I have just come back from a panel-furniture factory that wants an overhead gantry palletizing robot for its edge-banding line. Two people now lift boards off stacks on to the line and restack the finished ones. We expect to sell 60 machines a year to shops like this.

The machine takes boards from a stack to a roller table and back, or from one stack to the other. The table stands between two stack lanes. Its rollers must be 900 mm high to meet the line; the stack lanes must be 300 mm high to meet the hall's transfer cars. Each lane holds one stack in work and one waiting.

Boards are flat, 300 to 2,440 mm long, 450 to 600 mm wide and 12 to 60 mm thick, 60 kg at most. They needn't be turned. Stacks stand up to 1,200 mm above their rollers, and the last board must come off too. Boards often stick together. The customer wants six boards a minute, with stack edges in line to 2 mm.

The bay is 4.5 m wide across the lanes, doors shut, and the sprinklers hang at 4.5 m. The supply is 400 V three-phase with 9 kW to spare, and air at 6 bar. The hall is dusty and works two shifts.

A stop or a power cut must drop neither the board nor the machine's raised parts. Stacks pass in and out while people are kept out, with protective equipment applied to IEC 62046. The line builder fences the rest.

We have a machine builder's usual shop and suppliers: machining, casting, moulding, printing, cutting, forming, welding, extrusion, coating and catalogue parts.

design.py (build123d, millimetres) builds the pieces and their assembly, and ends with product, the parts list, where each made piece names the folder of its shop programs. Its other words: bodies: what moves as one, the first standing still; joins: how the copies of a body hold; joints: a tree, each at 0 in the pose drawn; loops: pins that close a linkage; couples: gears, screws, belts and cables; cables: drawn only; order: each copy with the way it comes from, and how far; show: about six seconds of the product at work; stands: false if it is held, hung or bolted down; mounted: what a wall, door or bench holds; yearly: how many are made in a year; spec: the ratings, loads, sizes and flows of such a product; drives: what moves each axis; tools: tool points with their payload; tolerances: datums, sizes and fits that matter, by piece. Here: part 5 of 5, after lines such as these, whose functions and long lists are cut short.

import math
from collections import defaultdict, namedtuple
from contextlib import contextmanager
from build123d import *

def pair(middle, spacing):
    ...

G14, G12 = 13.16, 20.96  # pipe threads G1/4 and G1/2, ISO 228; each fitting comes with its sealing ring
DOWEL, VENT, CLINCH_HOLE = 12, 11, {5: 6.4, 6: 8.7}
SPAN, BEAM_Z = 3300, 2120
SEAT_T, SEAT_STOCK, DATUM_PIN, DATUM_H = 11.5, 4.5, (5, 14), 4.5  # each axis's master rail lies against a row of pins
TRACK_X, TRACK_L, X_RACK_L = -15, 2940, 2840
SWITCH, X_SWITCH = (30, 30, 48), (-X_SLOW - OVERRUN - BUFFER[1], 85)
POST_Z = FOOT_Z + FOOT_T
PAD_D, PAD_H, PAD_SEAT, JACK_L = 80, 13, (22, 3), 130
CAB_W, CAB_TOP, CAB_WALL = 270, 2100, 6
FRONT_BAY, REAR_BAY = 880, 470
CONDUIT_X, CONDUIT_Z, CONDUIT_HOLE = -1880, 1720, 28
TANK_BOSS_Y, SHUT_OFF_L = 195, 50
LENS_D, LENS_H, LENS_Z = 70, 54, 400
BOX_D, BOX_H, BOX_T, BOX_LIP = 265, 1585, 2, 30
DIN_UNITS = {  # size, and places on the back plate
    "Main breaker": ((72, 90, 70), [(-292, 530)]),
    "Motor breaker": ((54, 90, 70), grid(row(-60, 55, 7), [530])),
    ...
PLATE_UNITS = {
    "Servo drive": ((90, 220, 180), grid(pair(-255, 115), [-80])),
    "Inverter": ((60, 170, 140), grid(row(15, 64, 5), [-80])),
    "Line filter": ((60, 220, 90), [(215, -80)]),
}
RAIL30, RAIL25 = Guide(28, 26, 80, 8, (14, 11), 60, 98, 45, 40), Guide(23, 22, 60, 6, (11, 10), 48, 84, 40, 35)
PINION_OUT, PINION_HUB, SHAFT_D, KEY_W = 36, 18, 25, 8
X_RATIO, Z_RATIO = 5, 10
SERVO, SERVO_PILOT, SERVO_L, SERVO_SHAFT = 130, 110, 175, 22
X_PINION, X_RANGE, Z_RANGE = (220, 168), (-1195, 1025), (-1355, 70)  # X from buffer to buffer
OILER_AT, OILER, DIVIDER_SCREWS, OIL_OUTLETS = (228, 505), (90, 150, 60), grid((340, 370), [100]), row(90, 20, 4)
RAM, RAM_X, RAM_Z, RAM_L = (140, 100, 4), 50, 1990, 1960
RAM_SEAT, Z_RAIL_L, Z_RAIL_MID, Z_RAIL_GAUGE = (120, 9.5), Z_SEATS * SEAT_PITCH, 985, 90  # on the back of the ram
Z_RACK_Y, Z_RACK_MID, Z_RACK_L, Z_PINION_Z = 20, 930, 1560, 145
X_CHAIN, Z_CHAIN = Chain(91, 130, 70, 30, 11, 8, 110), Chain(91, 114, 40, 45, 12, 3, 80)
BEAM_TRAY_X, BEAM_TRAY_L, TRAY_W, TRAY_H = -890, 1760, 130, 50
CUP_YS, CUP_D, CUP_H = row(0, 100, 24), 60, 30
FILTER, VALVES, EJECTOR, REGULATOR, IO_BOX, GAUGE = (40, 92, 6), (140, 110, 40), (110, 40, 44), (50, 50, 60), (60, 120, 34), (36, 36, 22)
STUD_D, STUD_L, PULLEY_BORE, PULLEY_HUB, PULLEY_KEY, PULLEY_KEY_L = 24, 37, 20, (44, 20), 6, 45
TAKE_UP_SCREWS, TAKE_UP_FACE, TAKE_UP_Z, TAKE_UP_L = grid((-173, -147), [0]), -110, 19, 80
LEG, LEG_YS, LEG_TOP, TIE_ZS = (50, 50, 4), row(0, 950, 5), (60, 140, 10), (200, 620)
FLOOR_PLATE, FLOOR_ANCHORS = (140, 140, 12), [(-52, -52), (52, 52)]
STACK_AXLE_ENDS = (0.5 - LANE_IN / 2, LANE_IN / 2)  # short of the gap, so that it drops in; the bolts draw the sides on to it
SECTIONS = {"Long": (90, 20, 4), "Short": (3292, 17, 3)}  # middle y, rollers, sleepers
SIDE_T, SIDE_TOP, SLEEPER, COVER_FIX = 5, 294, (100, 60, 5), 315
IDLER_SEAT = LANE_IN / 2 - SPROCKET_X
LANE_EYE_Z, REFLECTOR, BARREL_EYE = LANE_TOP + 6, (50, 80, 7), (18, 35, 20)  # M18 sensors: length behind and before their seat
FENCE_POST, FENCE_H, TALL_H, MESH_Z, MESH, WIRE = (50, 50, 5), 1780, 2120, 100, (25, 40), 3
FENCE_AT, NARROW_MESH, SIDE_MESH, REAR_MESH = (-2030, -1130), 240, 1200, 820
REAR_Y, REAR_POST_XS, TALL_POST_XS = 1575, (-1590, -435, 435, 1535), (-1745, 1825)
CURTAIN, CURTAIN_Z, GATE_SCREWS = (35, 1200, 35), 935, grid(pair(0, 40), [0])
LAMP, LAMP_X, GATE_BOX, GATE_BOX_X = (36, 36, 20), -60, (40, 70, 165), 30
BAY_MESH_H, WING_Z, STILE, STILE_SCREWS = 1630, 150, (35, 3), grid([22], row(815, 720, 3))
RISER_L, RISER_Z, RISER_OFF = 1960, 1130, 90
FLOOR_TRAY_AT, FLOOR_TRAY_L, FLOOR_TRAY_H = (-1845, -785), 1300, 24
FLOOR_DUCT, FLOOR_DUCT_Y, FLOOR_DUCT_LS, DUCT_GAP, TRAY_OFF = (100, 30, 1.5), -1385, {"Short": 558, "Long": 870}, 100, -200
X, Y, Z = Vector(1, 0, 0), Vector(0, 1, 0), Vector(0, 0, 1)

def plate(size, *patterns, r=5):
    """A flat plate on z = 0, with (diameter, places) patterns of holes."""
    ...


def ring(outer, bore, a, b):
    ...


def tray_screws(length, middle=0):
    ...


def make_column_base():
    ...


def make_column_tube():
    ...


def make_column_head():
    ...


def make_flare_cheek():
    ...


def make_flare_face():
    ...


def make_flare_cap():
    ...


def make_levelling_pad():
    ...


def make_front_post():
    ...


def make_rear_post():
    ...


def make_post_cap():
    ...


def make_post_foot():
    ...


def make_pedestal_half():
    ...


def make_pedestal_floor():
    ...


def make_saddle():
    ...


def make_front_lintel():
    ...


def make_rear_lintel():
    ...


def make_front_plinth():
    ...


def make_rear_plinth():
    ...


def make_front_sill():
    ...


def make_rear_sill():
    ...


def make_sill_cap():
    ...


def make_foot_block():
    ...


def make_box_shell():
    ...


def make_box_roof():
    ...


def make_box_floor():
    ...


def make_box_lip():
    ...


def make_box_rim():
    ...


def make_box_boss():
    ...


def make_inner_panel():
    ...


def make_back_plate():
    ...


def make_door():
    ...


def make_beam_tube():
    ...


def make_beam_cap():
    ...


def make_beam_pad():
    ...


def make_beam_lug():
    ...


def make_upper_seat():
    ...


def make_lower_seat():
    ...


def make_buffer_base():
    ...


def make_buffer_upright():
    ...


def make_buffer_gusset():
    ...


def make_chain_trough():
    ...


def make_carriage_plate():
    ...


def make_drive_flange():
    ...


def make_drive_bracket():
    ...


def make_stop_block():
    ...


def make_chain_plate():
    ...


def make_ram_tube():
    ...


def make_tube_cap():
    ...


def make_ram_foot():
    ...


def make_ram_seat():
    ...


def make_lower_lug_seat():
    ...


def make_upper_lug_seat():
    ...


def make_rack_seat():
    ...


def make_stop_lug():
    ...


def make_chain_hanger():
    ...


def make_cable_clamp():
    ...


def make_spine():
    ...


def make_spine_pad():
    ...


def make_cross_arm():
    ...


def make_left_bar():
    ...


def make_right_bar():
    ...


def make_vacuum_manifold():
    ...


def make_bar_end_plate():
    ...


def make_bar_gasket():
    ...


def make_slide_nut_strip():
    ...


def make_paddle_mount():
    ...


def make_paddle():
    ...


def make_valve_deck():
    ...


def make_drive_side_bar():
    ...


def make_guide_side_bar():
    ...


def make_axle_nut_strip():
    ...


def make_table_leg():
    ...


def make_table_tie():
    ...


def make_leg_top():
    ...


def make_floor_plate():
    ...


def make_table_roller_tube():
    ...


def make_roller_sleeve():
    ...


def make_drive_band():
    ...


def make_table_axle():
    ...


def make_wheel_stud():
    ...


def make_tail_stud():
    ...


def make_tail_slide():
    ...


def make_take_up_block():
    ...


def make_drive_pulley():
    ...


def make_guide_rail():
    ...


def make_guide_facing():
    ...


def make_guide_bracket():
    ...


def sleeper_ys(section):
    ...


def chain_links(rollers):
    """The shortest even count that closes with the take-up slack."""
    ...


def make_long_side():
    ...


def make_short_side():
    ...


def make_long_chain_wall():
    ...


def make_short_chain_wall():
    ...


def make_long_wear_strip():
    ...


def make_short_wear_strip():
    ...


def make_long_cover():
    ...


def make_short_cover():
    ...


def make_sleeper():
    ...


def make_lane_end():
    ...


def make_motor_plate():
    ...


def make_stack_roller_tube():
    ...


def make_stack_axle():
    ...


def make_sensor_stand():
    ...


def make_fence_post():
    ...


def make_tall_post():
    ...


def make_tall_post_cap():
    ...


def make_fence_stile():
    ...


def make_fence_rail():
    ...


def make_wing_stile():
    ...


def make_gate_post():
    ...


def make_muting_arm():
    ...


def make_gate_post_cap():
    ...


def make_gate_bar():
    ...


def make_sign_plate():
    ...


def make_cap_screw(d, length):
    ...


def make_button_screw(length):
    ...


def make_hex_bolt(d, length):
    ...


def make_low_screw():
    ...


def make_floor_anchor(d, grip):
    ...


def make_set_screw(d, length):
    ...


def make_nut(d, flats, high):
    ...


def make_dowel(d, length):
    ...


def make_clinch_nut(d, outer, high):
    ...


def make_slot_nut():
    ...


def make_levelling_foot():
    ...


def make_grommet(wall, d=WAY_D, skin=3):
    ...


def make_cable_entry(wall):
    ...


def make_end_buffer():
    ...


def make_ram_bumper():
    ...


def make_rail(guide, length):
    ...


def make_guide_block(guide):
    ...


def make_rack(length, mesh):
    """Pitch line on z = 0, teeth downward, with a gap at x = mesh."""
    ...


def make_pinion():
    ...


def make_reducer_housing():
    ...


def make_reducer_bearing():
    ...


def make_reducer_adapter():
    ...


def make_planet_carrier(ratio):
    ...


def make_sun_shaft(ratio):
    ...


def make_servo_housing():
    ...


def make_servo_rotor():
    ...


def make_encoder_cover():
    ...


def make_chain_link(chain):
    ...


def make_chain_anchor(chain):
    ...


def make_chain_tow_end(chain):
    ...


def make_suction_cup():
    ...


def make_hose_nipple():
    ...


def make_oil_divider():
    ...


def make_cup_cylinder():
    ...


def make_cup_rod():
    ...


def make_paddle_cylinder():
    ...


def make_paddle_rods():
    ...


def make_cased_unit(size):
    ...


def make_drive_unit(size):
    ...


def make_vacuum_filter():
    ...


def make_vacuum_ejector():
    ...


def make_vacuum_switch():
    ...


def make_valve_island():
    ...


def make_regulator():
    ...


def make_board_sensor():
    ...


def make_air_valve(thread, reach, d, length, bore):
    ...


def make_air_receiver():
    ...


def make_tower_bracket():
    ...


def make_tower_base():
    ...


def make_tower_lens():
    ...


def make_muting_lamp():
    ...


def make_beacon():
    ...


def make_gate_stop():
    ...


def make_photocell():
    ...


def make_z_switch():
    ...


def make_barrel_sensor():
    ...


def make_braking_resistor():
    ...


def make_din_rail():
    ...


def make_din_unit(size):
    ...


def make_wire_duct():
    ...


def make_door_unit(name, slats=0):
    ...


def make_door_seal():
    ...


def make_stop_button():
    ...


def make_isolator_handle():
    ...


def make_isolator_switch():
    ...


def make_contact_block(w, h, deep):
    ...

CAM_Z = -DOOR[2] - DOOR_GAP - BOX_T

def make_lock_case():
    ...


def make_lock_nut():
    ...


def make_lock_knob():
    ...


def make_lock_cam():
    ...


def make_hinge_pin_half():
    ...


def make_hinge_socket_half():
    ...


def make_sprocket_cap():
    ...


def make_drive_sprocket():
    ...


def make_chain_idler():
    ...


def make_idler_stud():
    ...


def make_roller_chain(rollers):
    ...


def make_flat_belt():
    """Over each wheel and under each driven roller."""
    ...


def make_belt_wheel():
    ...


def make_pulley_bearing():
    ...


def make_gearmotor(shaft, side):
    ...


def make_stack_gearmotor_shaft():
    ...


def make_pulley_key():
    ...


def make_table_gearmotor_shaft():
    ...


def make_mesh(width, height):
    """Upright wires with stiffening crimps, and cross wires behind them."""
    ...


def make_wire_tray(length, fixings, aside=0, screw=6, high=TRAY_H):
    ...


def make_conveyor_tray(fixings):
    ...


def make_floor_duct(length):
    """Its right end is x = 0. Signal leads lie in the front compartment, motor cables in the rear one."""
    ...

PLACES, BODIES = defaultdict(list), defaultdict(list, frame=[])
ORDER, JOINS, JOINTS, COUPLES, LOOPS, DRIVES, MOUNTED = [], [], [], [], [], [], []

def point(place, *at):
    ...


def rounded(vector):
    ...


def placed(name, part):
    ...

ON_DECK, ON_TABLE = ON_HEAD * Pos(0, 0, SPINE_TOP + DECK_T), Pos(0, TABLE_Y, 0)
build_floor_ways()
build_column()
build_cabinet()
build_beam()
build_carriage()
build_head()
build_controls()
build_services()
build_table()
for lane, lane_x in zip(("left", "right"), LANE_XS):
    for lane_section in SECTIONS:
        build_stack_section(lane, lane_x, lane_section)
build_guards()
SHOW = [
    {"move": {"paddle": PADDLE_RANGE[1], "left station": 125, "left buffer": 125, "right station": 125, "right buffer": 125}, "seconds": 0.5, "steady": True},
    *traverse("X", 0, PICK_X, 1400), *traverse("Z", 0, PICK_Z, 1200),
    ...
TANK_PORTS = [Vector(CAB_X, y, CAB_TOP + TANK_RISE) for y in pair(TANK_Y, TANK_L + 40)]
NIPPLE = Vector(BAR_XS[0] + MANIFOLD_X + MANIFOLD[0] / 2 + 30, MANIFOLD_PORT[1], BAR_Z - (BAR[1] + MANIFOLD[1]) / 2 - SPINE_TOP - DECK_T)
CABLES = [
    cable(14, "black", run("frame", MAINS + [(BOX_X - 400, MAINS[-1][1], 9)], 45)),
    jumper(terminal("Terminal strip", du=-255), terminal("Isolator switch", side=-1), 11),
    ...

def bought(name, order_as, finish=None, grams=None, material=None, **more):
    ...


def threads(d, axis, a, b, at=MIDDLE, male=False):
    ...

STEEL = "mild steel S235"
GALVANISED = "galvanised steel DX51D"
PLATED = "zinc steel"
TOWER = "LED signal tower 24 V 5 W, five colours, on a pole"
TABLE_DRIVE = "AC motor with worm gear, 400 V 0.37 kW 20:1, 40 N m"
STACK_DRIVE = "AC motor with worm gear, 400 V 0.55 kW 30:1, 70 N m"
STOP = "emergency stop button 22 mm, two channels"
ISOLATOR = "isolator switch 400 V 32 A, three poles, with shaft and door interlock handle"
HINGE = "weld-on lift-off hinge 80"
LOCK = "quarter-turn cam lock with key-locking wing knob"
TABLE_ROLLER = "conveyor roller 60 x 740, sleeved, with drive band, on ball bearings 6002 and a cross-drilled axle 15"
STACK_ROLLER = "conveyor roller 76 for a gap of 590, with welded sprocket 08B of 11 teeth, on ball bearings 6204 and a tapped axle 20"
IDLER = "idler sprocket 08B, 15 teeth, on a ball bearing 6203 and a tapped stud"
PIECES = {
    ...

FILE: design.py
    **bought("Valve island", "valve island, six solenoid valves 24 V 1 W", "#4c5a4e plastic", 1400, "PC-ABS V0"),
    **bought("Vacuum ejector", "four-stage vacuum ejector with check valve and blow-off valve 24 V 1 W", "#5f8f55 plastic", 450, "PC-ABS V0"),
    **bought("Air regulator", "air regulator G1/4 with gauge", "black plastic", 350, "PC-ABS V0"),
    **bought("Remote IO module", "fieldbus IO module 24 V 4 W, IP67", "black plastic", 300, "PC-ABS V0"),
    **bought("Vacuum switch", "digital vacuum switch 24 V", "black plastic", 50, "PC-ABS V0"),
    **bought("Board sensor", "laser distance sensor 24 V 1 W", "#e0304a plastic", 60, "PC-ABS V0"),
    **bought("Lubricator", "automatic lubricator 24 V 10 W, 0.5 l", "white plastic", 1200, "PC-ABS V0"),
    **bought("Overtravel switch", "inductive limit switch M12 24 V, flush, range 4 mm, in its holder", "grey plastic", 70, "PC-ABS V0"),
    **bought("Z slow-down switch", "inductive safety switch M12 24 V, flush, range 4 mm, in its holder", "grey plastic", 70, "PC-ABS V0"),
    **bought("Slow-down switch", "inductive safety switch 24 V, range 15 on all metals", "grey plastic", 70, "PC-ABS V0"),
    **bought("Photocell", "laser photoelectric sensor 24 V, diffuse", "#d8d26a plastic", 60, "PC-ABS V0"),
    **bought("Lane photocell", "retro-reflective laser sensor M18 24 V", "steel", 90, "brass C360", threads=threads(BARREL_EYE[0], "Z", 0, BARREL_EYE[2], male=True)),
    **bought("Muting sensor", "photoelectric muting sensor M18 24 V with background suppression", "steel", 90, "brass C360", threads=threads(BARREL_EYE[0], "Z", 0, BARREL_EYE[2], male=True)),
    **bought("Sensor nut", "thin nut M18 x 1", "steel", 8, "brass C360", threads=threads(BARREL_EYE[0], "Z", 0, 4)),
    **bought("Reflector", "self-adhesive prism reflector 50 x 80", "white plastic", 30, "acrylic"),
    **bought("Light curtain", "safety light curtain bar 1200, type 4, 24 V 5 W", "#e0bd12 paint", 1600, "PC-ABS V0"),
    **bought("Muting lamp", "LED muting lamp 24 V 2 W on a pole", "grey plastic", 300, "PC-ABS V0"),
    **bought("Beacon", "LED beacon 24 V 2 W on a pole", "#dd7420 plastic", 400, "PC"),
    **bought("Gate junction box", "muting junction box 24 V, eight ports", "black plastic", 450, "PC-ABS V0"),
    **bought("Gate stop button", "emergency stop button in a box, two channels", "#e0bd12 plastic", 220, "PC-ABS V0"),
    **bought("DIN rail", "DIN rail 35 x 7.5 x 700", "zinc steel", 230, "galvanised steel DX51D"),
    **bought("Wire duct", "slotted wire duct 40 x 60 x 700", "grey plastic", 240, "PC-ABS V0"),
    **bought("Touch panel", "touch panel 10 inch 24 V 10 W", "black plastic", 1200, "PC-ABS V0"),
    **bought("Filter fan", "filter fan 24 V 15 W", "grey plastic", 900, "PC-ABS V0"),
    **bought("Outlet filter", "outlet filter with louvres", "grey plastic", 200, "PC-ABS V0"),
    **bought("Main breaker", "circuit breaker 400 V 32 A, four poles", "white plastic", 480, "PC-ABS V0"),
    **bought("Motor breaker", "circuit breaker 400 V 16 A, three poles", "white plastic", 360, "PC-ABS V0"),
    **bought("Contactor", "contactor 400 V 25 A, coil 24 V", "grey plastic", 530, "PC-ABS V0"),
    **bought("Phase monitor", "phase monitor 400 V", "grey plastic", 130, "PC-ABS V0"),
    **bought("Control breaker", "circuit breaker 400 V 6 A, three poles", "white plastic", 360, "PC-ABS V0"),
    **bought("Fuse module", "electronic fuse 24 V, four channels of 4 A", "grey plastic", 150, "PC-ABS V0"),
    **bought("Power supply", "power supply 400 V to 24 V 10 A", "grey plastic", 1000, "PC-ABS V0"),
    **bought("PLC", "motion PLC 24 V 12 W with fieldbus master", "dark grey plastic", 800, "PC-ABS V0"),
    **bought("Safety controller", "safety controller 24 V 8 W with muting and speed monitor for two axes", "yellow plastic", 600, "PC-ABS V0"),
    **bought("Brake relay", "safety relay 24 V 6 A with force-guided contacts and varistor", "orange plastic", 90, "PC-ABS V0"),
    **bought("Terminal strip", "terminal strip 400 V 32 A with earth terminals", "grey plastic", 900, "PC-ABS V0"),
    **bought("Servo drive", "servo amplifier 400 V 12 A, 30 A peak, with safe torque off", "black plastic", 2900, "PC-ABS V0"),
    **bought("Inverter", "frequency inverter 400 V 2.4 A with motor protection and safe torque off", "dark grey plastic", 1300, "PC-ABS V0"),
    **bought("Line filter", "line filter 400 V 30 A", "aluminium", 1400, "aluminium 6061-T6"),
    **bought("Braking resistor", "braking resistor 50 ohm, 1 kW continuous, IP65, in a guard, with thermostat", "aluminium", 4900, "aluminium 6061-T6"),
    **bought("Stop button", STOP, "red plastic", 50, "PC-ABS V0", threads=threads(22, "Z", 0, -14, male=True)),
    **bought("Stop contact block", STOP, "grey plastic", 40, "PC-ABS V0", threads=threads(22, "Z", -BOX_T, -16)),
    **bought("Isolator handle", ISOLATOR, "red plastic", 80, "PC-ABS V0"),
    **bought("Isolator switch", ISOLATOR, "grey plastic", 280, "PC-ABS V0"),
    **bought("Lock case", LOCK, "black paint", 60, "zinc", threads=threads(22, "Z", 0, -14, male=True)),
    **bought("Lock nut", LOCK, "zinc steel", 10, "steel C45", threads=threads(22, "Z", -BOX_T, -BOX_T - 6)),
    **bought("Lock knob", LOCK, "black paint", 70, "zinc", threads=threads(6, "Z", CAM_Z - 3.5, CAM_Z + 10)),
    **bought("Lock cam", LOCK, "zinc steel", 19, "steel C45"),
    **bought("Hinge pin half", HINGE, "#a9aba3 paint", 80, "mild steel S235"),
    **bought("Hinge socket half", HINGE, "#a9aba3 paint", 60, "mild steel S235"),
    **bought("Tower bracket", TOWER, "black plastic", 110, "PA6-GF30"),
    **bought("Tower pole", TOWER, "aluminium", 120, "aluminium 6061-T6"),
    **bought("Tower base", TOWER, "black plastic", 90, "PC"),
    **bought("White lens", TOWER, "#d8dcd4 plastic", 60, "PC"),
    **bought("Green lens", TOWER, "#2f7a3c plastic", 60, "PC"),
    **bought("Blue lens", TOWER, "#25549c plastic", 60, "PC"),
    **bought("Amber lens", TOWER, "#dd7420 plastic", 60, "PC"),
    **bought("Red lens", TOWER, "#a8202c plastic", 60, "PC"),
    **bought("Table axle", TABLE_ROLLER, PLATED, 1190, STEEL),
    **bought("Table roller tube", TABLE_ROLLER, PLATED, 2130, STEEL),
    **bought("Roller sleeve", TABLE_ROLLER, "#8f9096 plastic", 290, "TPU"),
    **bought("Drive band", TABLE_ROLLER, "#123a30 plastic", 6, "TPU"),
    **bought("Stack axle", STACK_ROLLER, PLATED, 1440, STEEL, threads=[t for z, way in zip(STACK_AXLE_ENDS, (1, -1)) for t in threads(10, "Z", z, z + way * 18)]),
    **bought("Stack roller tube", STACK_ROLLER, PLATED, 2980, STEEL),
    **bought("Sprocket cap", STACK_ROLLER, PLATED, 520, "steel C45"),
    **bought("Chain idler", IDLER, "blackened steel", 170, "steel C45"),
    **bought("Idler stud", IDLER, PLATED, 140, "steel C45", threads=threads(10, "Z", IDLER_SEAT, IDLER_SEAT - 18)),
    **bought("Drive sprocket", "sprocket 08B, 15 teeth, bore 25 with keyway", "blackened steel", 260, "steel C45", threads=threads(5, "X", 21, 15.8, [(0, -15)])),
    **bought("Long roller chain", f"roller chain 08B, {chain_links(SECTIONS['Long'][1])} links", "blackened steel", 4850, "steel C45"),
    **bought("Short roller chain", f"roller chain 08B, {chain_links(SECTIONS['Short'][1])} links", "blackened steel", 4130, "steel C45"),
    **bought("Flat belt", "endless flat belt 20 x 2.5", "#1d5a40 plastic", 520, "rubber"),
    **bought("Belt wheel", "flanged flat belt idler 110 x 30 with two ball bearings", "black plastic", 320, "PA6"),
    **bought("Pulley bearing", "self-aligning two-bolt flange bearing, bore 20", "blackened steel", 330, "cast iron"),
    **bought("Pulley key", "parallel key DIN 6885 B 6 x 6 x 45", "steel", 13, "steel C45"),
    **bought("Table gearmotor", TABLE_DRIVE, "#8d9290 paint", 10500, "aluminium 6061-T6"),
    **bought("Table gearmotor shaft", TABLE_DRIVE, "steel", 1500, "steel C45"),
    **bought("Stack gearmotor", STACK_DRIVE, "#8d9290 paint", 13500, "aluminium 6061-T6"),
    **bought("Stack gearmotor shaft", STACK_DRIVE, "steel", 1700, "steel C45"),
    **bought("Bay mesh", "welded wire bay mesh 25 x 40 x 3", "black paint", 3600, "mild steel S235"),
    **bought("Narrow mesh", "welded wire narrow mesh 25 x 40 x 3", "black paint", 1800, "mild steel S235"),
    **bought("Side mesh", "welded wire side mesh 25 x 40 x 3", "black paint", 9400, "mild steel S235"),
    **bought("Rear mesh", "welded wire rear mesh 25 x 40 x 3", "black paint", 6300, "mild steel S235"),
    **bought("Beam cable tray", "wire beam cable tray 130 x 50", "zinc steel", 1500, "mild steel S235"),
    **bought("Overhead cable tray", "wire overhead cable tray 130 x 50", "zinc steel", 3000, "mild steel S235"),
    **bought("Riser cable tray", "wire riser cable tray 130 x 50", "zinc steel", 1700, "mild steel S235"),
    **bought("Floor cable tray", "wire floor cable tray 130 x 24", "zinc steel", 1200, "mild steel S235"),
    **bought("Table cable tray", "wire table cable tray 130 x 50", "zinc steel", 1800, "mild steel S235"),
    **bought("Long lane tray", "wire long lane cable tray 130 x 50", "zinc steel", 2900, "mild steel S235"),
    **bought("Short lane tray", "wire short lane cable tray 130 x 50", "zinc steel", 2500, "mild steel S235"),
    **bought("Long floor duct", "covered floor duct 100 x 30 x 870, two compartments", "zinc steel", 2900, GALVANISED),
    **bought("Short floor duct", "covered floor duct 100 x 30 x 558, two compartments", "zinc steel", 1900, GALVANISED),
}

if __name__ == "__main__":
    assembly = Compound(children=[
        *placed("Column base", make_column_base()),  # Column base
        *placed("Post foot", make_post_foot()),  # Post foot
        *placed("Column head", make_column_head()),  # Column head
        *placed("Saddle", make_saddle()),  # Saddle
        *placed("Beam pad", make_beam_pad()),  # Beam pad
        *placed("Beam lug", make_beam_lug()),  # Beam lug
        *placed("Flare cheek", make_flare_cheek()),  # Flare cheek
        *placed("Flare face", make_flare_face()),  # Flare face
        *placed("Flare cap", make_flare_cap()),  # Flare cap
        *placed("Post cap", make_post_cap()),  # Post cap
        *placed("Pedestal half", make_pedestal_half()),  # Pedestal half
        *placed("Pedestal floor", make_pedestal_floor()),  # Pedestal floor
        *placed("Motor plate", make_motor_plate()),  # Motor plate
        *placed("Beam cap", make_beam_cap()),  # Beam cap
        *placed("Sill cap", make_sill_cap()),  # Sill cap
        *placed("Foot block", make_foot_block()),  # Foot block
        *placed("Box shell", make_box_shell()),  # Box shell
        *placed("Box roof", make_box_roof()),  # Box roof
        *placed("Box floor", make_box_floor()),  # Box floor
        *placed("Box lip", make_box_lip()),  # Box lip
        *placed("Box rim", make_box_rim()),  # Box rim
        *placed("Inner panel", make_inner_panel()),  # Inner panel
        *placed("Door", make_door()),  # Door
        *placed("Back plate", make_back_plate()),  # Back plate
        *placed("Buffer base", make_buffer_base()),  # Buffer base
        *placed("Buffer upright", make_buffer_upright()),  # Buffer upright
        *placed("Buffer gusset", make_buffer_gusset()),  # Buffer gusset
        *placed("Chain trough", make_chain_trough()),  # Chain trough
        *placed("Chain plate", make_chain_plate()),  # Chain plate
        *placed("Tube cap", make_tube_cap()),  # Tube cap
        *placed("Ram foot", make_ram_foot()),  # Ram foot
        *placed("Spine pad", make_spine_pad()),  # Spine pad
        *placed("Chain hanger", make_chain_hanger()),  # Chain hanger
        *placed("Paddle", make_paddle()),  # Paddle
        *placed("Gate bar", make_gate_bar()),  # Gate bar
        *placed("Valve deck", make_valve_deck()),  # Valve deck
        *placed("Bar end plate", make_bar_end_plate()),  # Bar end plate
        *placed("Bar gasket", make_bar_gasket()),  # Bar gasket
        *placed("Leg top", make_leg_top()),  # Leg top
        *placed("Floor plate", make_floor_plate()),  # Floor plate
        *placed("Guide bracket", make_guide_bracket()),  # Guide bracket
        *placed("Sensor stand", make_sensor_stand()),  # Sensor stand
        *placed("Long side", make_long_side()),  # Long side
        *placed("Short side", make_short_side()),  # Short side
        *placed("Lane end", make_lane_end()),  # Lane end
        *placed("Long cover", make_long_cover()),  # Long cover
        *placed("Short cover", make_short_cover()),  # Short cover
        *placed("Tall post cap", make_tall_post_cap()),  # Tall post cap
        *placed("Gate post cap", make_gate_post_cap()),  # Gate post cap
        *placed("Column tube", make_column_tube()),  # Column tube
        *placed("Front post", make_front_post()),  # Front post
        *placed("Rear post", make_rear_post()),  # Rear post
        *placed("Front lintel", make_front_lintel()),  # Front lintel
        *placed("Rear lintel", make_rear_lintel()),  # Rear lintel
        *placed("Front plinth", make_front_plinth()),  # Front plinth
        *placed("Rear plinth", make_rear_plinth()),  # Rear plinth
        *placed("Front sill", make_front_sill()),  # Front sill
        *placed("Rear sill", make_rear_sill()),  # Rear sill
        *placed("Beam tube", make_beam_tube()),  # Beam tube
        *placed("Ram tube", make_ram_tube()),  # Ram tube
        *placed("Spine", make_spine()),  # Spine
        *placed("Cross arm", make_cross_arm()),  # Cross arm
        *placed("Table leg", make_table_leg()),  # Table leg
        *placed("Table tie", make_table_tie()),  # Table tie
        *placed("Sleeper", make_sleeper()),  # Sleeper
        *placed("Fence post", make_fence_post()),  # Fence post
        *placed("Tall post", make_tall_post()),  # Tall post
        *placed("Fence stile", make_fence_stile()),  # Fence stile
        *placed("Fence rail", make_fence_rail()),  # Fence rail
        *placed("Gate post", make_gate_post()),  # Gate post
        *placed("Stop block", make_stop_block()),  # Stop block
        *placed("Stop lug", make_stop_lug()),  # Stop lug
        *placed("Slide nut strip", make_slide_nut_strip()),  # Slide nut strip
        *placed("Axle nut strip", make_axle_nut_strip()),  # Axle nut strip
        *placed("Guide facing", make_guide_facing()),  # Guide facing
        *placed("Upper seat", make_upper_seat()),  # Upper seat
        *placed("Lower seat", make_lower_seat()),  # Lower seat
        *placed("Ram seat", make_ram_seat()),  # Ram seat
        *placed("Lower lug seat", make_lower_lug_seat()),  # Lower lug seat
        *placed("Upper lug seat", make_upper_lug_seat()),  # Upper lug seat
        *placed("Rack seat", make_rack_seat()),  # Rack seat
        *placed("Box boss", make_box_boss()),  # Box boss
        *placed("Table axle", make_table_axle()),  # Table axle
        *placed("Stack axle", make_stack_axle()),  # Stack axle
        *placed("Table roller tube", make_table_roller_tube()),  # Table roller tube
        *placed("Stack roller tube", make_stack_roller_tube()),  # Stack roller tube
        *placed("Roller sleeve", make_roller_sleeve()),  # Roller sleeve
        *placed("Drive band", make_drive_band()),  # Drive band
        *placed("Left bar", make_left_bar()),  # Left bar
        *placed("Right bar", make_right_bar()),  # Right bar
        *placed("Drive side bar", make_drive_side_bar()),  # Drive side bar
        *placed("Guide side bar", make_guide_side_bar()),  # Guide side bar
        *placed("Guide rail", make_guide_rail()),  # Guide rail
        *placed("Vacuum manifold", make_vacuum_manifold()),  # Vacuum manifold
        *placed("Carriage plate", make_carriage_plate()),  # Carriage plate
        *placed("Drive bracket", make_drive_bracket()),  # Drive bracket
        *placed("Drive flange", make_drive_flange()),  # Drive flange
        *placed("Cable clamp", make_cable_clamp()),  # Cable clamp
        *placed("Levelling pad", make_levelling_pad()),  # Levelling pad
        *placed("Wheel stud", make_wheel_stud()),  # Wheel stud
        *placed("Drive pulley", make_drive_pulley()),  # Drive pulley
        *placed("Paddle mount", make_paddle_mount()),  # Paddle mount
        *placed("Long chain wall", make_long_chain_wall()),  # Long chain wall
        *placed("Short chain wall", make_short_chain_wall()),  # Short chain wall
        *placed("Long wear strip", make_long_wear_strip()),  # Long wear strip
        *placed("Short wear strip", make_short_wear_strip()),  # Short wear strip
        *placed("Tail slide", make_tail_slide()),  # Tail slide
        *placed("Tail stud", make_tail_stud()),  # Tail stud
        *placed("Take-up block", make_take_up_block()),  # Take-up block
        *placed("Wing stile", make_wing_stile()),  # Wing stile
        *placed("Muting arm", make_muting_arm()),  # Muting arm
        *placed("Sign plate", make_sign_plate()),  # Sign plate
        *placed("Cap screw M4x10", make_cap_screw(4, 10)),  # Cap screw M4x10
        *placed("Cap screw M4x25", make_cap_screw(4, 25)),  # Cap screw M4x25
        *placed("Cap screw M5x8", make_cap_screw(5, 8)),  # Cap screw M5x8
        *placed("Cap screw M5x10", make_cap_screw(5, 10)),  # Cap screw M5x10
        *placed("Cap screw M5x16", make_cap_screw(5, 16)),  # Cap screw M5x16
        *placed("Cap screw M6x16", make_cap_screw(6, 16)),  # Cap screw M6x16
        *placed("Cap screw M6x20", make_cap_screw(6, 20)),  # Cap screw M6x20
        *placed("Cap screw M6x25", make_cap_screw(6, 25)),  # Cap screw M6x25
        *placed("Cap screw M6x35", make_cap_screw(6, 35)),  # Cap screw M6x35
        *placed("Cap screw M6x45", make_cap_screw(6, 45)),  # Cap screw M6x45
        *placed("Cap screw M6x50", make_cap_screw(6, 50)),  # Cap screw M6x50
        *placed("Cap screw M8x16", make_cap_screw(8, 16)),  # Cap screw M8x16
        *placed("Cap screw M8x20", make_cap_screw(8, 20)),  # Cap screw M8x20
        *placed("Cap screw M8x25", make_cap_screw(8, 25)),  # Cap screw M8x25
        *placed("Cap screw M8x30", make_cap_screw(8, 30)),  # Cap screw M8x30
        *placed("Cap screw M8x35", make_cap_screw(8, 35)),  # Cap screw M8x35
        *placed("Cap screw M8x50", make_cap_screw(8, 50)),  # Cap screw M8x50
        *placed("Cap screw M8x80", make_cap_screw(8, 80)),  # Cap screw M8x80
        *placed("Cap screw M10x45", make_cap_screw(10, 45)),  # Cap screw M10x45
        *placed("Hex bolt M8x14", make_hex_bolt(8, 14)),  # Hex bolt M8x14
        *placed("Hex bolt M8x16", make_hex_bolt(8, 16)),  # Hex bolt M8x16
        *placed("Hex bolt M8x20", make_hex_bolt(8, 20)),  # Hex bolt M8x20
        *placed("Hex bolt M8x40", make_hex_bolt(8, 40)),  # Hex bolt M8x40
        *placed("Hex bolt M10x20", make_hex_bolt(10, 20)),  # Hex bolt M10x20
        *placed("Hex bolt M10x25", make_hex_bolt(10, 25)),  # Hex bolt M10x25
        *placed("Hex bolt M10x30", make_hex_bolt(10, 30)),  # Hex bolt M10x30
        *placed("Hex bolt M16x40", make_hex_bolt(16, 40)),  # Hex bolt M16x40
        *placed("Set screw M5x8", make_set_screw(5, 8)),  # Set screw M5x8
        *placed("Set screw M8x80", make_set_screw(8, TAKE_UP_L)),  # Set screw M8x80
        *placed("Button screw M6x12", make_button_screw(12)),  # Button screw M6x12
        *placed("Washer M16", ring(30, 17, 0, 3)),  # Washer M16
        *placed("Dowel 12x30", make_dowel(DOWEL, 30)),  # Dowel 12x30
        *placed("Dowel 5x14", make_dowel(*DATUM_PIN)),  # Dowel 5x14
        *placed("Clinch nut M6", make_clinch_nut(6, 11, 4)),  # Clinch nut M6
        *placed("Clinch nut M5", make_clinch_nut(5, 8.7, 2)),  # Clinch nut M5
        *placed("Nut M6", make_nut(6, 10, 5.2)),  # Nut M6
        *placed("Washer M4", ring(9, 4.3, 0, 0.8)),  # Washer M4
        *placed("Washer M8", ring(16, 8.4, 0, 1.6)),  # Washer M8
        *placed("Washer M10", ring(20, 10.5, 0, 2)),  # Washer M10
        *placed("Jack lock nut", make_nut(20, 30, 10)),  # Jack lock nut
        *placed("Wide washer M8", ring(24, 8.4, 0, 2)),  # Wide washer M8
        *placed("Sign spacer", ring(12, 6.4, 0, 2 * WIRE)),  # Sign spacer
        *placed("Jack screw", make_set_screw(20, JACK_L)),  # Jack screw
        *placed("Slot nut M8", make_slot_nut()),  # Slot nut M8
        *placed("Levelling foot", make_levelling_foot()),  # Levelling foot
        *placed("Frame grommet", make_grommet(CAB_WALL)),  # Frame grommet
        *placed("Roof cable gland", make_cable_entry(BOX_T)),  # Roof cable gland
        *placed("Floor cable gland", make_cable_entry(BOX_T + CAB_WALL)),  # Floor cable gland
        *placed("Frame anchor", make_floor_anchor(16, POST_Z)),  # Frame anchor
        *placed("Post anchor", make_floor_anchor(12, FLOOR_PLATE[2])),  # Post anchor
        *placed("Sleeper anchor", make_floor_anchor(12, SLEEPER[2])),  # Sleeper anchor
        *placed("Duct anchor", make_floor_anchor(6, 4)),  # Duct anchor
        *placed("Box conduit bush", make_grommet(BOX_T + CAB_WALL, CONDUIT_HOLE, 1.5)),  # Box conduit bush
        *placed("Pedestal conduit bush", make_grommet(CAB_WALL, CONDUIT_HOLE, 1.5)),  # Pedestal conduit bush
        *placed("Low screw M5x8", make_low_screw()),  # Low screw M5x8
        *placed("Door seal", make_door_seal()),  # Door seal
        *placed("Shut-off valve", make_air_valve(G12, 12, 30, SHUT_OFF_L, (SHUT_OFF_L, 9))),  # Shut-off valve
        *placed("Safety valve", make_air_valve(G14, 9, 19, 45, (20, 7))),  # Safety valve
        *placed("Drain cock", make_air_valve(G14, 9, 17, 22, (8, 6))),  # Drain cock
        *placed("End buffer", make_end_buffer()),  # End buffer
        *placed("Ram bumper", make_ram_bumper()),  # Ram bumper
        *placed("X rail", make_rail(RAIL30, TRACK_L)),  # X rail
        *placed("X guide block", make_guide_block(RAIL30)),  # X guide block
        *placed("X rack", make_rack(X_RACK_L, X_PINION[0] - TRACK_X)),  # X rack
        *placed("X pinion", make_pinion()),  # X pinion
        *placed("X reducer housing", make_reducer_housing()),  # X reducer housing
        *placed("X reducer adapter", make_reducer_adapter()),  # X reducer adapter
        *placed("X reducer bearing", make_reducer_bearing()),  # X reducer bearing
        *placed("X planet carrier", make_planet_carrier(X_RATIO)),  # X planet carrier
        *placed("X sun shaft", make_sun_shaft(X_RATIO)),  # X sun shaft
        *placed("X servo housing", make_servo_housing()),  # X servo housing
        *placed("X servo stator", ring(112, 69.5, -120, -25)),  # X servo stator
        *placed("X servo rotor", make_servo_rotor()),  # X servo rotor
        *placed("X servo bearing", ring(52, 25.04, 0, 15)),  # X servo bearing
        *placed("X encoder", ring(58, 10.1, -SERVO_L - 26, -SERVO_L)),  # X encoder
        *placed("X encoder cover", make_encoder_cover()),  # X encoder cover
        *placed("X chain link", make_chain_link(X_CHAIN)),  # X chain link
        *placed("X chain anchor", make_chain_anchor(X_CHAIN)),  # X chain anchor
        *placed("X chain tow end", make_chain_tow_end(X_CHAIN)),  # X chain tow end
        *placed("Z rail", make_rail(RAIL25, Z_RAIL_L)),  # Z rail
        *placed("Z guide block", make_guide_block(RAIL25)),  # Z guide block
        *placed("Z rack", make_rack(Z_RACK_L, BEAM_Z + Z_PINION_Z - RAM_Z - Z_RACK_MID)),  # Z rack
        *placed("Z pinion", make_pinion()),  # Z pinion
        *placed("Z reducer housing", make_reducer_housing()),  # Z reducer housing
        *placed("Z reducer adapter", make_reducer_adapter()),  # Z reducer adapter
        *placed("Z reducer bearing", make_reducer_bearing()),  # Z reducer bearing
        *placed("Z planet carrier", make_planet_carrier(Z_RATIO)),  # Z planet carrier
        *placed("Z sun shaft", make_sun_shaft(Z_RATIO)),  # Z sun shaft
        *placed("Z servo housing", make_servo_housing()),  # Z servo housing
        *placed("Z servo stator", ring(112, 69.5, -120, -25)),  # Z servo stator
        *placed("Z servo rotor", make_servo_rotor()),  # Z servo rotor
        *placed("Z servo bearing", ring(52, 25.04, 0, 15)),  # Z servo bearing
        *placed("Z encoder", ring(58, 10.1, -SERVO_L - 26, -SERVO_L)),  # Z encoder
        *placed("Z encoder cover", make_encoder_cover()),  # Z encoder cover
        *placed("Z chain link", make_chain_link(Z_CHAIN)),  # Z chain link
        *placed("Z chain anchor", make_chain_anchor(Z_CHAIN)),  # Z chain anchor
        *placed("Z chain tow end", make_chain_tow_end(Z_CHAIN)),  # Z chain tow end
        *placed("Z servo brake", ring(112, 25.2, -160, -126)),  # Z servo brake
        *placed("Suction cup", make_suction_cup()),  # Suction cup
        *placed("Hose nipple", make_hose_nipple()),  # Hose nipple
        *placed("Cup cylinder", make_cup_cylinder()),  # Cup cylinder
        *placed("Cup rod", make_cup_rod()),  # Cup rod
        *placed("Paddle cylinder", make_paddle_cylinder()),  # Paddle cylinder
        *placed("Paddle rods", make_paddle_rods()),  # Paddle rods
        *placed("Oil divider", make_oil_divider()),  # Oil divider
        *placed("Air receiver", make_air_receiver()),  # Air receiver
        *placed("Vacuum filter", make_vacuum_filter()),  # Vacuum filter
        *placed("Valve island", make_valve_island()),  # Valve island
        *placed("Vacuum ejector", make_vacuum_ejector()),  # Vacuum ejector
        *placed("Air regulator", make_regulator()),  # Air regulator
        *placed("Remote IO module", make_cased_unit(IO_BOX)),  # Remote IO module
        *placed("Vacuum switch", make_vacuum_switch()),  # Vacuum switch
        *placed("Board sensor", make_board_sensor()),  # Board sensor
        *placed("Lubricator", make_cased_unit(OILER)),  # Lubricator
        *placed("Overtravel switch", make_z_switch()),  # Overtravel switch
        *placed("Z slow-down switch", make_z_switch()),  # Z slow-down switch
        *placed("Slow-down switch", make_cased_unit(SWITCH)),  # Slow-down switch
        *placed("Photocell", make_photocell()),  # Photocell
        *placed("Lane photocell", make_barrel_sensor()),  # Lane photocell
        *placed("Muting sensor", make_barrel_sensor()),  # Muting sensor
        *placed("Sensor nut", make_nut(BARREL_EYE[0], 24, 4)),  # Sensor nut
        *placed("Reflector", plate(REFLECTOR)),  # Reflector
        *placed("Light curtain", make_cased_unit(CURTAIN)),  # Light curtain
        *placed("Muting lamp", make_muting_lamp()),  # Muting lamp
        *placed("Beacon", make_beacon()),  # Beacon
        *placed("Gate junction box", make_cased_unit(GATE_BOX)),  # Gate junction box
        *placed("Gate stop button", make_gate_stop()),  # Gate stop button
        *placed("DIN rail", make_din_rail()),  # DIN rail
        *placed("Wire duct", make_wire_duct()),  # Wire duct
        *placed("Touch panel", make_door_unit("Touch panel")),  # Touch panel
        *placed("Filter fan", make_door_unit("Filter fan", 12)),  # Filter fan
        *placed("Outlet filter", make_door_unit("Outlet filter", 8)),  # Outlet filter
        *placed("Main breaker", make_din_unit(DIN_UNITS["Main breaker"][0])),  # Main breaker
        *placed("Motor breaker", make_din_unit(DIN_UNITS["Motor breaker"][0])),  # Motor breaker
        *placed("Contactor", make_din_unit(DIN_UNITS["Contactor"][0])),  # Contactor
        *placed("Phase monitor", make_din_unit(DIN_UNITS["Phase monitor"][0])),  # Phase monitor
        *placed("Control breaker", make_din_unit(DIN_UNITS["Control breaker"][0])),  # Control breaker
        *placed("Fuse module", make_din_unit(DIN_UNITS["Fuse module"][0])),  # Fuse module
        *placed("Power supply", make_din_unit(DIN_UNITS["Power supply"][0])),  # Power supply
        *placed("PLC", make_din_unit(DIN_UNITS["PLC"][0])),  # PLC
        *placed("Safety controller", make_din_unit(DIN_UNITS["Safety controller"][0])),  # Safety controller
        *placed("Brake relay", make_din_unit(DIN_UNITS["Brake relay"][0])),  # Brake relay
        *placed("Terminal strip", make_din_unit(DIN_UNITS["Terminal strip"][0])),  # Terminal strip
        *placed("Servo drive", make_drive_unit(PLATE_UNITS["Servo drive"][0])),  # Servo drive
        *placed("Inverter", make_drive_unit(PLATE_UNITS["Inverter"][0])),  # Inverter
        *placed("Line filter", make_cased_unit(PLATE_UNITS["Line filter"][0])),  # Line filter
        *placed("Braking resistor", make_braking_resistor()),  # Braking resistor
        *placed("Stop button", make_stop_button()),  # Stop button
        *placed("Stop contact block", make_contact_block(32, 42, 50)),  # Stop contact block
        *placed("Isolator handle", make_isolator_handle()),  # Isolator handle
        *placed("Isolator switch", make_isolator_switch()),  # Isolator switch
        *placed("Lock case", make_lock_case()),  # Lock case
        *placed("Lock nut", make_lock_nut()),  # Lock nut
        *placed("Lock knob", make_lock_knob()),  # Lock knob
        *placed("Lock cam", make_lock_cam()),  # Lock cam
        *placed("Hinge pin half", make_hinge_pin_half()),  # Hinge pin half
        *placed("Hinge socket half", make_hinge_socket_half()),  # Hinge socket half
        *placed("Tower bracket", make_tower_bracket()),  # Tower bracket
        *placed("Tower pole", ring(25, 21, 65, LENS_Z - 28)),  # Tower pole
        *placed("Tower base", make_tower_base()),  # Tower base
        *placed("White lens", make_tower_lens()),  # White lens
        *placed("Green lens", make_tower_lens()),  # Green lens
        *placed("Blue lens", make_tower_lens()),  # Blue lens
        *placed("Amber lens", make_tower_lens()),  # Amber lens
        *placed("Red lens", make_tower_lens()),  # Red lens

        *placed("Sprocket cap", make_sprocket_cap()),  # Sprocket cap
        *placed("Chain idler", make_chain_idler()),  # Chain idler
        *placed("Idler stud", make_idler_stud()),  # Idler stud
        *placed("Drive sprocket", make_drive_sprocket()),  # Drive sprocket
        *placed("Long roller chain", make_roller_chain(SECTIONS["Long"][1])),  # Long roller chain
        *placed("Short roller chain", make_roller_chain(SECTIONS["Short"][1])),  # Short roller chain
        *placed("Flat belt", make_flat_belt()),  # Flat belt
        *placed("Belt wheel", make_belt_wheel()),  # Belt wheel
        *placed("Pulley bearing", make_pulley_bearing()),  # Pulley bearing
        *placed("Pulley key", make_pulley_key()),  # Pulley key
        *placed("Table gearmotor", make_gearmotor(PULLEY_BORE, 1)),  # Table gearmotor
        *placed("Table gearmotor shaft", make_table_gearmotor_shaft()),  # Table gearmotor shaft
        *placed("Stack gearmotor", make_gearmotor(SHAFT_D, -1)),  # Stack gearmotor
        *placed("Stack gearmotor shaft", make_stack_gearmotor_shaft()),  # Stack gearmotor shaft
        *placed("Bay mesh", make_mesh(REAR_BAY, BAY_MESH_H)),  # Bay mesh
        *placed("Narrow mesh", make_mesh(NARROW_MESH, FENCE_H - MESH_Z)),  # Narrow mesh
        *placed("Side mesh", make_mesh(SIDE_MESH, FENCE_H - MESH_Z)),  # Side mesh
        *placed("Rear mesh", make_mesh(REAR_MESH, FENCE_H - MESH_Z)),  # Rear mesh
        *placed("Beam cable tray", make_wire_tray(BEAM_TRAY_L, tray_screws(BEAM_TRAY_L))),  # Beam cable tray
        *placed("Overhead cable tray", make_wire_tray(TALL_POST_XS[1] - TALL_POST_XS[0] + 80, pair(0, TALL_POST_XS[1] - TALL_POST_XS[0]))),  # Overhead cable tray
        *placed("Riser cable tray", make_wire_tray(RISER_L, tray_screws(RISER_L), RISER_OFF, 5)),  # Riser cable tray
        *placed("Floor cable tray", make_wire_tray(FLOOR_TRAY_L, tray_screws(FLOOR_TRAY_L), high=FLOOR_TRAY_H)),  # Floor cable tray
        *placed("Table cable tray", make_conveyor_tray(LEG_YS[1:4])),  # Table cable tray
        *placed("Long lane tray", make_conveyor_tray(sleeper_ys("Long"))),  # Long lane tray
        *placed("Short lane tray", make_conveyor_tray(sleeper_ys("Short"))),  # Short lane tray
        *placed("Long floor duct", make_floor_duct(FLOOR_DUCT_LS["Long"])),  # Long floor duct
        *placed("Short floor duct", make_floor_duct(FLOOR_DUCT_LS["Short"])),  # Short floor duct
    ])

CUP_MOUTH = point(PLACES["Suction cup"][11], 0, 0, -CUP_H)

product = {
    "name": "Overhead gantry palletizing robot",
    "yearly": 60,
    "pieces": PIECES,
    "bodies": dict(BODIES),
    "joins": JOINS,
    "joints": JOINTS,  # Z has its whole range over the stack lanes only; over the table the controller ends it at the rollers
    "loops": LOOPS,
    "couples": COUPLES,
    "drives": DRIVES,
    "tools": [{"on": "Suction cup-12", "at": rounded(CUP_MOUTH), "payload_kg": 60}],  # all covered cups share the board
    "cables": CABLES,
    "order": ORDER,
    "show": SHOW,
    "tolerances": {"together": [["Column head", "Beam pad"], ["Beam lug", "Saddle"], ["Carriage plate", "Drive bracket"],
                                ["Stop lug", "Lower lug seat"], ["Stop lug", "Upper lug seat"]]},
    "stands": False,
    "mounted": MOUNTED,  # pads and levelling feet are only pressed on the floor by the anchored frames
    "spec": {"grams": 3140000, "volts": 400, "watts": 9000,
             "flows": [{"of": "air", "bar": 6, "in": rounded(TANK_PORTS[0] + Y * 5), "out": rounded(TANK_PORTS[1] - Y * 5), "bore": 8},
                       {"of": "air", "bar": 0.6, "in": rounded(CUP_MOUTH + Z * 8), "out": rounded(point(ON_DECK, NIPPLE - X * 5)), "bore": 5}]},
}
